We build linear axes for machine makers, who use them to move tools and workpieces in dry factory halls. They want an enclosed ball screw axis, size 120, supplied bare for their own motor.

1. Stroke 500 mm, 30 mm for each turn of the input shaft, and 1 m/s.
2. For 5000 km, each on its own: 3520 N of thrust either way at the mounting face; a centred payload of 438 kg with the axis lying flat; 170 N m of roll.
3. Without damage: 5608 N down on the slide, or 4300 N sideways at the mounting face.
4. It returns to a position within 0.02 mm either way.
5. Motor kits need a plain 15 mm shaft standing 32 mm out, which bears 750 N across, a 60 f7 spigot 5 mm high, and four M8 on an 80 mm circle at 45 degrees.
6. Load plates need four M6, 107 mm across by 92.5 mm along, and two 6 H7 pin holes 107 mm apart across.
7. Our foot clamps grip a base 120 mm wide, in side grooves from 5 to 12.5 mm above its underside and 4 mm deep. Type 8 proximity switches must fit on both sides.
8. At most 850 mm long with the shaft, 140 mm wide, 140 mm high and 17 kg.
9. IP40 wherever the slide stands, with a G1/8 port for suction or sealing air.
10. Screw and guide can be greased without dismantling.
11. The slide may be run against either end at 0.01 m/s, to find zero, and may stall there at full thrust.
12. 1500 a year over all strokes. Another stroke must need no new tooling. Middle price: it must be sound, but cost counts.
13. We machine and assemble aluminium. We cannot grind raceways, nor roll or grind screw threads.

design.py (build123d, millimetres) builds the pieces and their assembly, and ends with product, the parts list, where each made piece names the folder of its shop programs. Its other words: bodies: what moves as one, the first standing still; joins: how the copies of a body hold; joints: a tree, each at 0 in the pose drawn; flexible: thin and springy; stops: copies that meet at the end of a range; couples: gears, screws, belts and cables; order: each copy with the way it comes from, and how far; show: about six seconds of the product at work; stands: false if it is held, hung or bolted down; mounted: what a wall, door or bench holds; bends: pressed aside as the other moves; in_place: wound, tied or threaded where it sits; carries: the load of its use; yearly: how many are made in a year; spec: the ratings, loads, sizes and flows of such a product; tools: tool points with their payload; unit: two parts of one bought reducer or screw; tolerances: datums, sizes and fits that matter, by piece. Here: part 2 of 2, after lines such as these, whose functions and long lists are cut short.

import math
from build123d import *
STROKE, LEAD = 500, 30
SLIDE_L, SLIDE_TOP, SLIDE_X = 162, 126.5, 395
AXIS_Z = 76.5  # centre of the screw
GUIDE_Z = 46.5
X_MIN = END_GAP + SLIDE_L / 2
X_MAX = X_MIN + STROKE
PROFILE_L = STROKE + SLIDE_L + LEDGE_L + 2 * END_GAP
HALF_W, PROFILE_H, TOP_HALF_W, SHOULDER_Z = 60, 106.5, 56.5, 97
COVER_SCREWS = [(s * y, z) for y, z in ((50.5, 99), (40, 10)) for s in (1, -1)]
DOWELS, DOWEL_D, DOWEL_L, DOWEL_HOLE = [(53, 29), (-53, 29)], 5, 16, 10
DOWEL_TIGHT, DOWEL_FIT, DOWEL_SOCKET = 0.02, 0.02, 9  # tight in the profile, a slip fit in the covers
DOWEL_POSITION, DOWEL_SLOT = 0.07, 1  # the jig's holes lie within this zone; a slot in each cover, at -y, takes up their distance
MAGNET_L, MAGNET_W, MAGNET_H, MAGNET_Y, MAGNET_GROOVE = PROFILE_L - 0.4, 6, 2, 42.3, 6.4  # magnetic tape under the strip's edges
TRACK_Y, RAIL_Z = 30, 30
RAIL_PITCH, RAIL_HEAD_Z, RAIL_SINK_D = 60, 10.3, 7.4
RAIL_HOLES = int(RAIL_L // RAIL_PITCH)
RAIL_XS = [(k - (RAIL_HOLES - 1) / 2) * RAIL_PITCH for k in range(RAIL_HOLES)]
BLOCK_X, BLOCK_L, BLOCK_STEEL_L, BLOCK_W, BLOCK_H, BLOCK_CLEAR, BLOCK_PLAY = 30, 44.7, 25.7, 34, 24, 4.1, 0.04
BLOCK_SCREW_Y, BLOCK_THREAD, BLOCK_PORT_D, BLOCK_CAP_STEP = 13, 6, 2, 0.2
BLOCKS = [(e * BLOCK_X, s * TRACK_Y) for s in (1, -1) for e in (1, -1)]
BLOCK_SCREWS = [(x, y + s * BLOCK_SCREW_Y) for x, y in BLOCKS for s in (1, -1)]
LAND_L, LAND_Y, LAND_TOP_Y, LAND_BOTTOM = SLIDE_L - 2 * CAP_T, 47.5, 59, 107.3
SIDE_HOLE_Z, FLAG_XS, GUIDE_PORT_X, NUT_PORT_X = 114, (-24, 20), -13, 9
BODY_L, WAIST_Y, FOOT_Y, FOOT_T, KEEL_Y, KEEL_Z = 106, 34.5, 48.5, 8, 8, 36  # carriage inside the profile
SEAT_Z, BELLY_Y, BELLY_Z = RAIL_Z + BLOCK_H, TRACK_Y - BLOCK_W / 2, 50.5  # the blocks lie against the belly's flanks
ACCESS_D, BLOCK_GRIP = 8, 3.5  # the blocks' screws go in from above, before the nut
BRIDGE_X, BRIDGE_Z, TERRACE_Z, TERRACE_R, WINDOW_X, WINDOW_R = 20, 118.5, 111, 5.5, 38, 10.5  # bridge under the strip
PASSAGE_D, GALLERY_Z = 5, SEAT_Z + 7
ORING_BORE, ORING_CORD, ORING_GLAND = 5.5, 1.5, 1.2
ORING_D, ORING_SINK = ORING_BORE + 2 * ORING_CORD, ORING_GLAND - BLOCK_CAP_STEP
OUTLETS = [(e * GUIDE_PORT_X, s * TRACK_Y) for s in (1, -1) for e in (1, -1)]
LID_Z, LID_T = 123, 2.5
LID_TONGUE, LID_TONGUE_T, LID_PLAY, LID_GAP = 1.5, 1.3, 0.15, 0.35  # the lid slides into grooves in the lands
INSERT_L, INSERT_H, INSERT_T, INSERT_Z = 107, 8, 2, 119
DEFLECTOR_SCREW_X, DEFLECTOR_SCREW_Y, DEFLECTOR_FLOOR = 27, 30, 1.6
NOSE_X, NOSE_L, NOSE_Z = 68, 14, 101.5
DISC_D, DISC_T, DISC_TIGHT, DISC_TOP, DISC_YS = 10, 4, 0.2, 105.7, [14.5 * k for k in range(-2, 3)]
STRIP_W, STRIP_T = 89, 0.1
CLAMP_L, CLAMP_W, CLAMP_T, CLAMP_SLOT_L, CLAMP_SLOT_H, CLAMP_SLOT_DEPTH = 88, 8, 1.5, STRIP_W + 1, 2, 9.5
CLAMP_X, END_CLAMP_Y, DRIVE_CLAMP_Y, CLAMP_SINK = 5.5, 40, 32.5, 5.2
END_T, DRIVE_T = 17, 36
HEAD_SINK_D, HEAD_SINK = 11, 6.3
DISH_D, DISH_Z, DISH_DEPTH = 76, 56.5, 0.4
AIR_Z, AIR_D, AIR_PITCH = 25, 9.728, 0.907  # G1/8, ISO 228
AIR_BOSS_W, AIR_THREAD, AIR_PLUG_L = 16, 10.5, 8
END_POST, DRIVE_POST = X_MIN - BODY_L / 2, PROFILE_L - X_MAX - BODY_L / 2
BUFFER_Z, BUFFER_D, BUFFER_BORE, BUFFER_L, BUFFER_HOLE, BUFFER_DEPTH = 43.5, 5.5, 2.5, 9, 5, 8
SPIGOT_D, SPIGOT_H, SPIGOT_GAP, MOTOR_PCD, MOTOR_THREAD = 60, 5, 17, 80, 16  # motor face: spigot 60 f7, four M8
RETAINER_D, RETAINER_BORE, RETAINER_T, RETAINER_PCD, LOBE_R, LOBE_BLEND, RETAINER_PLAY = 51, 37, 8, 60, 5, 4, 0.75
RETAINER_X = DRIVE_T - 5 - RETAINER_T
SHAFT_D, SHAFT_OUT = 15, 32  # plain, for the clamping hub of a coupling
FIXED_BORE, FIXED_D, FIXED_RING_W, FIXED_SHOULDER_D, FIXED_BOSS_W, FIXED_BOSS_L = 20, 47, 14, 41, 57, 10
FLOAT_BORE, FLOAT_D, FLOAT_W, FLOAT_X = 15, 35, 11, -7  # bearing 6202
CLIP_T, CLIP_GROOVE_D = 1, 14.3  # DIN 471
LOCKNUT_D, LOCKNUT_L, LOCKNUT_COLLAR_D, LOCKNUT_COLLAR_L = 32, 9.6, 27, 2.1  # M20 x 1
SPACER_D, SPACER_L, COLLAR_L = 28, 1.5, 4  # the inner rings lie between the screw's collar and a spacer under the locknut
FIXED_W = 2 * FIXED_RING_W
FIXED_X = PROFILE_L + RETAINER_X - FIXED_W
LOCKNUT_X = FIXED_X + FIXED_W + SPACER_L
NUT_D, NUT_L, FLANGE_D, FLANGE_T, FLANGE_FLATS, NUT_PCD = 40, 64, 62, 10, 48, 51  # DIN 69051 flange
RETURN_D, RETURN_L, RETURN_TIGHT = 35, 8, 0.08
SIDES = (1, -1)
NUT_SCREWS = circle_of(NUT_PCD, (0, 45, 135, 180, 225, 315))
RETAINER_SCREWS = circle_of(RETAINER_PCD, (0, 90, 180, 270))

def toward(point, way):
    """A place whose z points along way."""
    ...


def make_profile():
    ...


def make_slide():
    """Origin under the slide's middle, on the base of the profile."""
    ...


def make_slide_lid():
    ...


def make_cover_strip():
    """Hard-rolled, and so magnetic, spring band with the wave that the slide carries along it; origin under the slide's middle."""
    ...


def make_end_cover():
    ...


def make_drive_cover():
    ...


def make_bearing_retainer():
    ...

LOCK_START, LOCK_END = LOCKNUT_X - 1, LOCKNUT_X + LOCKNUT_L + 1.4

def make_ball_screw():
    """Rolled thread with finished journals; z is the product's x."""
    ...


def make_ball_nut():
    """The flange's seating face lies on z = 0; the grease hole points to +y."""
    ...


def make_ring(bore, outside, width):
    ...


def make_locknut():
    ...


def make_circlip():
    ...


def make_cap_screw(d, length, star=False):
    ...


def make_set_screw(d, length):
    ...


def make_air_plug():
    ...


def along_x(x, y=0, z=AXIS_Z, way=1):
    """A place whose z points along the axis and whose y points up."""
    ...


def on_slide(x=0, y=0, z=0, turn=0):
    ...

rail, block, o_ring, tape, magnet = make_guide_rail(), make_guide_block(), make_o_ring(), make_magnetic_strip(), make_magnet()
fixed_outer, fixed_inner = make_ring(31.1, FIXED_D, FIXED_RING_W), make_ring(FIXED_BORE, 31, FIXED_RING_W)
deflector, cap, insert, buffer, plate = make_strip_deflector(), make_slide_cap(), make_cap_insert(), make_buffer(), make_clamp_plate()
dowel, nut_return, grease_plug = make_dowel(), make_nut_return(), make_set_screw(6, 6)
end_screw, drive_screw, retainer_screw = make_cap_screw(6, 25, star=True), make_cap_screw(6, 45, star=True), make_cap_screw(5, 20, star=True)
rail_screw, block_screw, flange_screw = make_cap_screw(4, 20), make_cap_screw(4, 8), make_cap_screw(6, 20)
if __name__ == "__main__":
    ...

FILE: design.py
    end_clamp_screw, drive_clamp_screw, deflector_screw = make_set_screw(4, 5), make_set_screw(4, 6), make_cap_screw(3, 8)
    turns = ((1, 0), (-1, 180))
    flange_x, clamp_top = SLIDE_X + BODY_L / 2, PROFILE_H + STRIP_T + CLAMP_T
    assembly = Compound(children=[
        Location((0, 0, 0)) * make_profile(),  # Profile-1
        *[Location((PROFILE_L / 2, s * TRACK_Y, RAIL_Z)) * rail for s in SIDES],  # Guide rail
        *[Location((PROFILE_L / 2 + x, s * TRACK_Y, RAIL_Z + RAIL_HEAD_Z)) * rail_screw for s in SIDES for x in RAIL_XS],  # Rail screw
        *[Location((PROFILE_L / 2, s * MAGNET_Y, PROFILE_H - MAGNET_H)) * tape for s in SIDES],  # Magnetic strip
        *[along_x(x - DOWEL_L / 2, y, z) * dowel for x in (0, PROFILE_L) for y, z in DOWELS],  # Dowel
        Location((0, 0, 0)) * make_end_cover(),  # End cover-1
        Location((PROFILE_L, 0, 0)) * make_drive_cover(),  # Drive cover-1
        *[along_x(HEAD_SINK - END_T, y, z, -1) * end_screw for y, z in COVER_SCREWS],  # End cover screw
        *[along_x(PROFILE_L + DRIVE_T - HEAD_SINK, y, z) * drive_screw for y, z in COVER_SCREWS],  # Drive cover screw
        along_x(END_POST - BUFFER_DEPTH, 0, BUFFER_Z) * buffer,  # Buffer-1
        along_x(PROFILE_L - DRIVE_POST + BUFFER_DEPTH, 0, BUFFER_Z, -1) * buffer,  # Buffer-2
        along_x(DISH_DEPTH - END_T, 0, AIR_Z, -1) * make_air_plug(),  # Air plug-1
        along_x(PROFILE_L + RETAINER_X) * make_bearing_retainer(),  # Bearing retainer-1
        *[along_x(PROFILE_L + RETAINER_X + RETAINER_T, y, AXIS_Z + z) * retainer_screw for y, z in RETAINER_SCREWS],  # Retainer screw
        *[along_x(FIXED_X + x) * fixed_outer for x in (0, FIXED_RING_W)],  # Fixed bearing outer
        *[along_x(FIXED_X + x) * fixed_inner for x in (0, FIXED_RING_W)],  # Fixed bearing inner
        along_x(FLOAT_X) * make_ring(21.5, FLOAT_D, FLOAT_W),  # Floating bearing outer-1
        along_x(FLOAT_X) * make_ring(FLOAT_BORE, 21.4, FLOAT_W),  # Floating bearing inner-1
        along_x(0) * make_ball_screw(),  # Ball screw-1
        along_x(FIXED_X + FIXED_W) * make_ring(FIXED_BORE + 0.1, SPACER_D, SPACER_L),  # Bearing spacer-1
        along_x(LOCKNUT_X) * make_locknut(),  # Locknut-1
        along_x(FLOAT_X - CLIP_T) * make_circlip(),  # Circlip-1
        on_slide() * make_slide(),  # Slide-1
        along_x(flange_x) * make_ball_nut(),  # Ball nut-1
        along_x(flange_x + FLANGE_T - RETURN_L) * nut_return,  # Nut return-1
        along_x(flange_x + FLANGE_T - NUT_L + RETURN_L, way=-1) * nut_return,  # Nut return-2
        *[along_x(flange_x + FLANGE_T, y, AXIS_Z + z) * flange_screw for y, z in NUT_SCREWS],  # Flange screw
        *[on_slide(x, y, RAIL_Z, 0 if x > 0 else 180) * block for x, y in BLOCKS],  # Guide block
        *[on_slide(x, y, SEAT_Z + BLOCK_GRIP) * block_screw for x, y in BLOCK_SCREWS],  # Block screw
        *[on_slide(x, y, SEAT_Z + ORING_SINK - ORING_GLAND / 2) * o_ring for x, y in OUTLETS],  # O-ring
        *[along_x(flange_x - 0.5, s * TRACK_Y, GALLERY_Z) * grease_plug for s in SIDES],  # Gallery plug
        *[toward((SLIDE_X + x, s * (HALF_W - 0.2), SIDE_HOLE_Z), (0, s, 0)) * grease_plug for s in SIDES for x in (GUIDE_PORT_X, NUT_PORT_X)],  # Grease plug
        *[on_slide(turn=a) * deflector for _, a in turns],  # Strip deflector
        *[on_slide(e * NOSE_X, y, DISC_TOP - DISC_T) * magnet for e in SIDES for y in DISC_YS],  # Magnet
        *[on_slide(e * DEFLECTOR_SCREW_X, s * DEFLECTOR_SCREW_Y, TERRACE_Z + DEFLECTOR_FLOOR) * deflector_screw for e in SIDES for s in SIDES],  # Deflector screw
        on_slide(0, 0, LID_Z - LID_PLAY) * make_slide_lid(),  # Slide lid-1
        *[on_slide(e * LAND_L / 2, 0, 0, a) * cap for e, a in turns],  # Slide cap
        *[on_slide(e * (SLIDE_L / 2 - INSERT_T), 0, INSERT_Z, a) * insert for e, a in turns],  # Cap insert
        on_slide(0, 0, PROFILE_H) * make_cover_strip(),  # Cover strip-1
        *[Location((x - CLAMP_SLOT_DEPTH / 2, 0, PROFILE_H + STRIP_T)) * plate for x in (0, PROFILE_L)],  # Clamp plate
        *[Location((-CLAMP_X, s * END_CLAMP_Y, clamp_top + 5)) * end_clamp_screw for s in SIDES],  # End clamp screw
        *[Location((PROFILE_L - CLAMP_X, s * DRIVE_CLAMP_Y, clamp_top + 6)) * drive_clamp_screw for s in SIDES],  # Drive clamp screw
    ])


def copies(name, last, first=1):
    return [f"{name}-{k}" for k in range(first, last + 1)]


def made(folder, material, finish, **more):
    return {"folder": folder, "material": material, "finish": finish, **more}


def thread(d, pitch, start, end, male=True):
    return [{"male": male, "d": d, "pitch": pitch, "from": [0, 0, start], "to": [0, 0, end]}]


def star_screw(d, pitch, length, grams):
    return {"bought": f"ISO 14579 M{d}x{length} star socket cap screw", "material": "steel", "finish": "zinc steel", "grams": grams, "threads": thread(d, pitch, 0, -length)}


BALL_SCREW = "rolled ball screw 25 x 30 with flanged nut and finished journals"
FIXED_BEARING = "sealed angular contact ball bearing 7204 B-2RS, 20 x 47 x 14, matched for light preload"
TO_FAR, TO_DRIVE = X_MIN - SLIDE_X, X_MAX - SLIDE_X
MM_PER_DEGREE = -LEAD / 360  # right-hand thread
UP, DOWN, FAR, NEAR, LEFT, RIGHT = [0, 0, 1], [0, 0, -1], [-1, 0, 0], [1, 0, 0], [0, 1, 0], [0, -1, 0]


CARRIAGE = ["Slide-1", "Ball nut-1", *copies("Nut return", 2), *copies("Flange screw", 6), *copies("Guide block", 4), *copies("Block screw", 8), *copies("O-ring", 4),
            *copies("Gallery plug", 2), *copies("Grease plug", 4), *copies("Strip deflector", 2), *copies("Magnet", 2 * len(DISC_YS)), *copies("Deflector screw", 4)]


def deflector_steps(k):
    magnets = copies("Magnet", k * len(DISC_YS), (k - 1) * len(DISC_YS) + 1)
    return [{"group": f"deflector {k}", "steps": [{"put": [f"Strip deflector-{k}"]}, {"put": magnets, "from": DOWN, "travel": 10}]},
            {"put": [f"@deflector {k}"], "from": UP, "travel": 30}]


def second_rail_screws():
    """The carriage is run along and lines up the second rail; each screw is tightened close beside it."""
    ahead = SLIDE_L / 2 + 10
    return [{"put": [screw], "from": UP, "travel": 90, "aside": {c: [PROFILE_L / 2 + x - SLIDE_X - math.copysign(ahead, x - 1), 0, 0] for c in [*CARRIAGE, "Ball screw-1"]}}
            for screw, x in zip(copies("Rail screw", 2 * RAIL_HOLES, RAIL_HOLES + 1), RAIL_XS)]


product = {
    "name": "Ball screw linear axis, size 120, 500 mm stroke, 30 mm lead",
    "yearly": 1500,
    # The axis is sold bare: motor, coupling and switches are accessories, so it has no drives and no cables
    "pieces": {
        "Profile": made("profile", "aluminium 6063-T6", "anodised aluminium"),
        "End cover": made("end_cover", "aluminium A356", "#d2d3d5 paint"),
        "Drive cover": made("drive_cover", "aluminium A356", "#d2d3d5 paint"),
        "Bearing retainer": made("bearing_retainer", "structural steel S355", "zinc steel"),
        "Slide": made("slide", "aluminium 6061-T6", "anodised aluminium"),
        "Strip deflector": made("strip_deflector", "acetal (POM)", "white plastic"),
        "Slide lid": made("slide_lid", "ABS", "#38383a plastic"),
        "Slide cap": made("slide_cap", "acetal (POM)", "#2b2b2d plastic"),
        "Cap insert": made("cap_insert", "ABS", "#1c86d0 plastic", set=True),
        "Cover strip": made("cover_strip", "stainless spring steel 301", "stainless steel", flexible=True),
        "Clamp plate": made("clamp_plate", "stainless steel 304", "stainless steel"),
        "Guide rail": {"bought": "profile guide rail size 15, hardened and ground, accuracy H", "material": "steel", "finish": "steel", "grams": 940},
        "Guide block": {"bought": "short ball runner block size 15, accuracy H, light preload, sealed, with ball retainers and top grease port", "material": "steel", "finish": "steel", "grams": 100,
                        "threads": [{"male": False, "d": 4, "pitch": 0.7, "from": [0, s * BLOCK_SCREW_Y, BLOCK_H], "to": [0, s * BLOCK_SCREW_Y, BLOCK_H - BLOCK_THREAD]} for s in SIDES]},
        "Ball screw": {"bought": BALL_SCREW, "material": "steel", "finish": "steel", "grams": 2550, "threads": thread(FIXED_BORE, 1, LOCK_END, LOCK_START)},
        "Ball nut": {"bought": BALL_SCREW, "material": "steel", "finish": "steel", "grams": 410},
        "Nut return": {"bought": BALL_SCREW, "material": "acetal (POM)", "finish": "black plastic", "grams": 5},
        "Fixed bearing outer": {"bought": FIXED_BEARING, "material": "steel", "finish": "steel", "grams": 70},
        "Fixed bearing inner": {"bought": FIXED_BEARING, "material": "steel", "finish": "steel", "grams": 40},
        "Floating bearing outer": {"bought": "BEARING 6202"},
        "Floating bearing inner": {"bought": "BEARING 6202"},
        "Bearing spacer": {"bought": "spacer ring 20 x 28 x 1.5, faces ground parallel", "material": "steel", "finish": "steel", "grams": 3.5},
        "Locknut": {"bought": "self-locking slotted nut GUK M20x1", "material": "steel", "finish": "zinc steel", "grams": 27, "threads": thread(FIXED_BORE, 1, 0, LOCKNUT_L, male=False)},
        "Circlip": {"bought": "circlip DIN 471 15x1", "material": "spring steel", "finish": "blackened steel", "grams": 0.7, "flexible": True},
        "O-ring": {"bought": "ORING 5.5x1.5"},
        "Magnet": {"bought": "MAGNET 10x4"},
        "Buffer": {"bought": "hollow push-in rubber buffer 5.5 x 9", "material": "rubber NBR", "finish": "black rubber", "grams": 0.2},
        "Magnetic strip": {"bought": "self-adhesive magnetic tape 6 x 2", "material": "bonded ferrite", "finish": "black plastic", "grams": 29},
        # The plug's taper thread holds it in the port; it is drawn straight
        "Air plug": {"bought": "blanking plug R1/8", "material": "PA6", "finish": "#1c86d0 plastic", "grams": 0.6, "threads": thread(AIR_D, AIR_PITCH, 0, -AIR_PLUG_L)},
        "Dowel": {"bought": "ISO2338 5x16"},
        "End cover screw": star_screw(6, 1, 25, 8.5),
        "Drive cover screw": star_screw(6, 1, 45, 13),
        "Retainer screw": star_screw(5, 0.8, 20, 4.8),
        "Flange screw": {"bought": "ISO4762 M6x20"},
        # The screws of the guide are class 12.9
        "Rail screw": {"bought": "ISO4762 M4x20"},
        "Block screw": {"bought": "ISO4762 M4x8"},
        "Gallery plug": {"bought": "ISO4026 M6x6"},
        "Grease plug": {"bought": "ISO4026 M6x6", "finish": "zinc steel"},
        "Deflector screw": {"bought": "ISO4762 M3x8"},
        "End clamp screw": {"bought": "ISO4026 M4x5", "finish": "zinc steel"},
        "Drive clamp screw": {"bought": "ISO4026 M4x6", "finish": "zinc steel"},
    },
    "bodies": {
        "frame": ["Profile-1"],
        "spindle": ["Ball screw-1", *copies("Fixed bearing inner", 2), "Floating bearing inner-1", "Bearing spacer-1", "Locknut-1", "Circlip-1"],
        "slide": [*CARRIAGE, "Slide lid-1", *copies("Slide cap", 2), *copies("Cap insert", 2)],
    },
    # The screws and grease plugs of the slide and the retainer also get threadlocker, which no join names
    "joins": [
        *[[c, "Profile-1", "glue"] for c in copies("Magnetic strip", 2)],
        *[[c, "Profile-1", "press"] for c in copies("Dowel", 4)],
        *[[c, f"Strip deflector-{k // len(DISC_YS) + 1}", "press"] for k, c in enumerate(copies("Magnet", 2 * len(DISC_YS)))],
        ["Buffer-1", "End cover-1", "press"],
        ["Buffer-2", "Drive cover-1", "press"],
        *[[c, "Slide-1", "snap"] for c in copies("Slide cap", 2)],
        *[[f"Cap insert-{k}", f"Slide cap-{k}", "stake"] for k in (1, 2)],
        *[[c, "Ball nut-1", "press"] for c in copies("Nut return", 2)],  # they come fixed in the nut, however its maker does it
        ["Circlip-1", "Ball screw-1", "snap"],
    ],
    "joints": [
        {"name": "input", "type": "hinge", "on": "frame", "moves": "spindle", "at": [FIXED_X + FIXED_W / 2, 0, AXIS_Z], "axis": [1, 0, 0], "range": [TO_DRIVE / MM_PER_DEGREE, TO_FAR / MM_PER_DEGREE]},
        {"name": "travel", "type": "slide", "on": "frame", "moves": "slide", "at": [SLIDE_X, 0, GUIDE_Z], "axis": [1, 0, 0], "range": [TO_FAR, TO_DRIVE]},
    ],
    "couples": [{"follows": "travel", "drive": "input", "ratio": MM_PER_DEGREE, "between": ["Ball nut-1", "Ball screw-1"], "unit": True}],
    "stops": [{"joint": "travel", "at": TO_DRIVE, "between": ["Slide-1", "Drive cover-1"]}, {"joint": "travel", "at": TO_FAR, "between": ["Slide-1", "End cover-1"]}],
    "bends": [
        *[[c, "Slide-1"] for c in copies("Buffer", 2)],
        *[["Cover strip-1", c] for c in copies("Strip deflector", 2)],
        *[["Cover strip-1", c] for c in ["Slide-1", *copies("Deflector screw", 4), *copies("Slide cap", 2), *copies("Cap insert", 2)]],
    ],
    "tolerances": {"Profile": {"features": [{"at": [x, y, z], "d": DOWEL_D - DOWEL_TIGHT, "size": "H7", "position": DOWEL_POSITION}
                                            for x in (DOWEL_HOLE / 2, PROFILE_L - DOWEL_HOLE / 2) for y, z in DOWELS]}},
    "tools": [{"on": "Slide-1", "at": [SLIDE_X, 0, SLIDE_TOP], "payload_kg": 438}],  # the guide's 4300 N for 5000 km
    "carries": [{"on": ["Slide-1"], "newtons": 5608}],
    "stands": False,
    "mounted": ["Profile-1"],
    "order": [
        {"put": ["Profile-1"]},
        {"put": copies("Guide rail", 2), "path": [[0, 0, 5], [-PROFILE_L - 10, 0, 0]]},
        {"put": copies("Rail screw", RAIL_HOLES), "from": UP, "travel": 90},
        {"put": copies("Magnetic strip", 2), "from": UP, "travel": 10},
        {"put": copies("Dowel", 2), "from": FAR, "travel": 20},
        {"put": copies("Dowel", 4, 3), "from": NEAR, "travel": 20},
        {"group": "carriage", "steps": [
            {"put": ["Slide-1"]},
            {"put": copies("O-ring", 4), "from": DOWN, "travel": 25},
            {"put": copies("Guide block", 4), "from": DOWN, "travel": 30},
            {"put": copies("Block screw", 8), "from": UP, "travel": 80},
            {"put": copies("Gallery plug", 2), "from": NEAR, "travel": 15},
            {"put": copies("Grease plug", 2), "from": LEFT, "travel": 15},
            {"put": copies("Grease plug", 4, 3), "from": RIGHT, "travel": 15},
            *deflector_steps(1),
            *deflector_steps(2),
            {"put": copies("Deflector screw", 4), "from": UP, "travel": 25},
            {"put": ["Ball screw-1", "Ball nut-1", *copies("Nut return", 2)], "from": NEAR, "travel": 500},
            {"put": copies("Flange screw", 6), "from": NEAR, "travel": 30},
        ]},
        {"put": ["@carriage"], "from": NEAR, "travel": PROFILE_L + 30},
        *second_rail_screws(),
        {"group": "drive end", "steps": [
            {"put": ["Drive cover-1"]},
            {"put": ["Buffer-2"], "from": FAR, "travel": 15},
            *[{"put": [f"Fixed bearing outer-{k}", f"Fixed bearing inner-{k}"], "from": NEAR, "travel": 50} for k in (1, 2)],
            {"put": ["Bearing retainer-1"], "from": NEAR, "travel": 30},
            {"put": copies("Retainer screw", 4), "from": NEAR, "travel": 30},
        ]},
        {"put": ["@drive end"], "from": NEAR, "travel": 120},
        {"put": copies("Drive cover screw", 4), "from": NEAR, "travel": 60},
        {"put": ["Bearing spacer-1"], "from": NEAR, "travel": 50},
        # A key in the screw's far end, which is still open, takes the locknut's torque
        {"put": ["Locknut-1"], "from": NEAR, "travel": 50},
        {"put": ["Floating bearing outer-1", "Floating bearing inner-1"], "from": FAR, "travel": 25},
        {"put": ["Circlip-1"], "from": FAR, "travel": 10},
        {"group": "far end", "steps": [{"put": ["End cover-1"]}, {"put": ["Buffer-1"], "from": NEAR, "travel": 15}]},
        {"put": ["@far end"], "from": FAR, "travel": 60},
        {"put": copies("End cover screw", 4), "from": FAR, "travel": 40},
        {"put": ["Cover strip-1"], "in_place": "threaded"},
        {"put": ["Clamp plate-1"], "from": NEAR, "travel": 20},
        {"put": ["Clamp plate-2"], "from": FAR, "travel": 20},
        {"put": copies("End clamp screw", 2) + copies("Drive clamp screw", 2), "from": UP, "travel": 20},
        {"put": ["Slide lid-1"], "from": FAR, "travel": 160},
        {"group": "near cap", "steps": [{"put": ["Slide cap-1"]}, {"put": ["Cap insert-1"], "from": NEAR, "travel": 15}]},
        {"put": ["@near cap"], "from": NEAR, "travel": 30},
        {"group": "far cap", "steps": [{"put": ["Slide cap-2"]}, {"put": ["Cap insert-2"], "from": FAR, "travel": 15}]},
        {"put": ["@far cap"], "from": FAR, "travel": 30},
        {"put": ["Air plug-1"], "from": FAR, "travel": 15},
    ],
    "show": [
        {"move": {"input": TO_DRIVE / MM_PER_DEGREE}, "seconds": 1.2},
        {"move": {"input": TO_FAR / MM_PER_DEGREE}, "seconds": 3},
        {"move": {"input": 0}, "seconds": 1.8},
    ],
    "spec": {
        "size": [END_T + PROFILE_L + DRIVE_T + SHAFT_OUT, 123, SLIDE_TOP],
        "grams": 7440 + 14.7 * STROKE,
        "ip": 40,
        "mates": [["Drive cover-1", f"PCD {MOTOR_PCD}"], ["End cover-1", "G1/8"]],
        # Thrust and side load act on the mounting face
        "loads": [{"on": "Slide-1", "newtons": 3520, "way": NEAR, "at": [SLIDE_X, 0, SLIDE_TOP]}, {"on": "Slide-1", "newtons": 4300, "way": LEFT, "at": [SLIDE_X, 0, SLIDE_TOP]},
                  *[{"on": "Ball screw-1", "newtons": 3520, "way": way, "at": [SLIDE_X, 0, AXIS_Z]} for way in (NEAR, FAR)],
                  {"on": "Ball screw-1", "newtons": 750, "way": DOWN, "at": [PROFILE_L + DRIVE_T + SHAFT_OUT / 2, 0, AXIS_Z]}],
        # No motor is supplied: "rated" is the torque that the shaft takes at full thrust and 90% efficiency
        "work": [{"drive": "input", "by": "motor", "out": "travel", "travel": STROKE, "newtons": 3520, "rated": 18700}],
    },
}
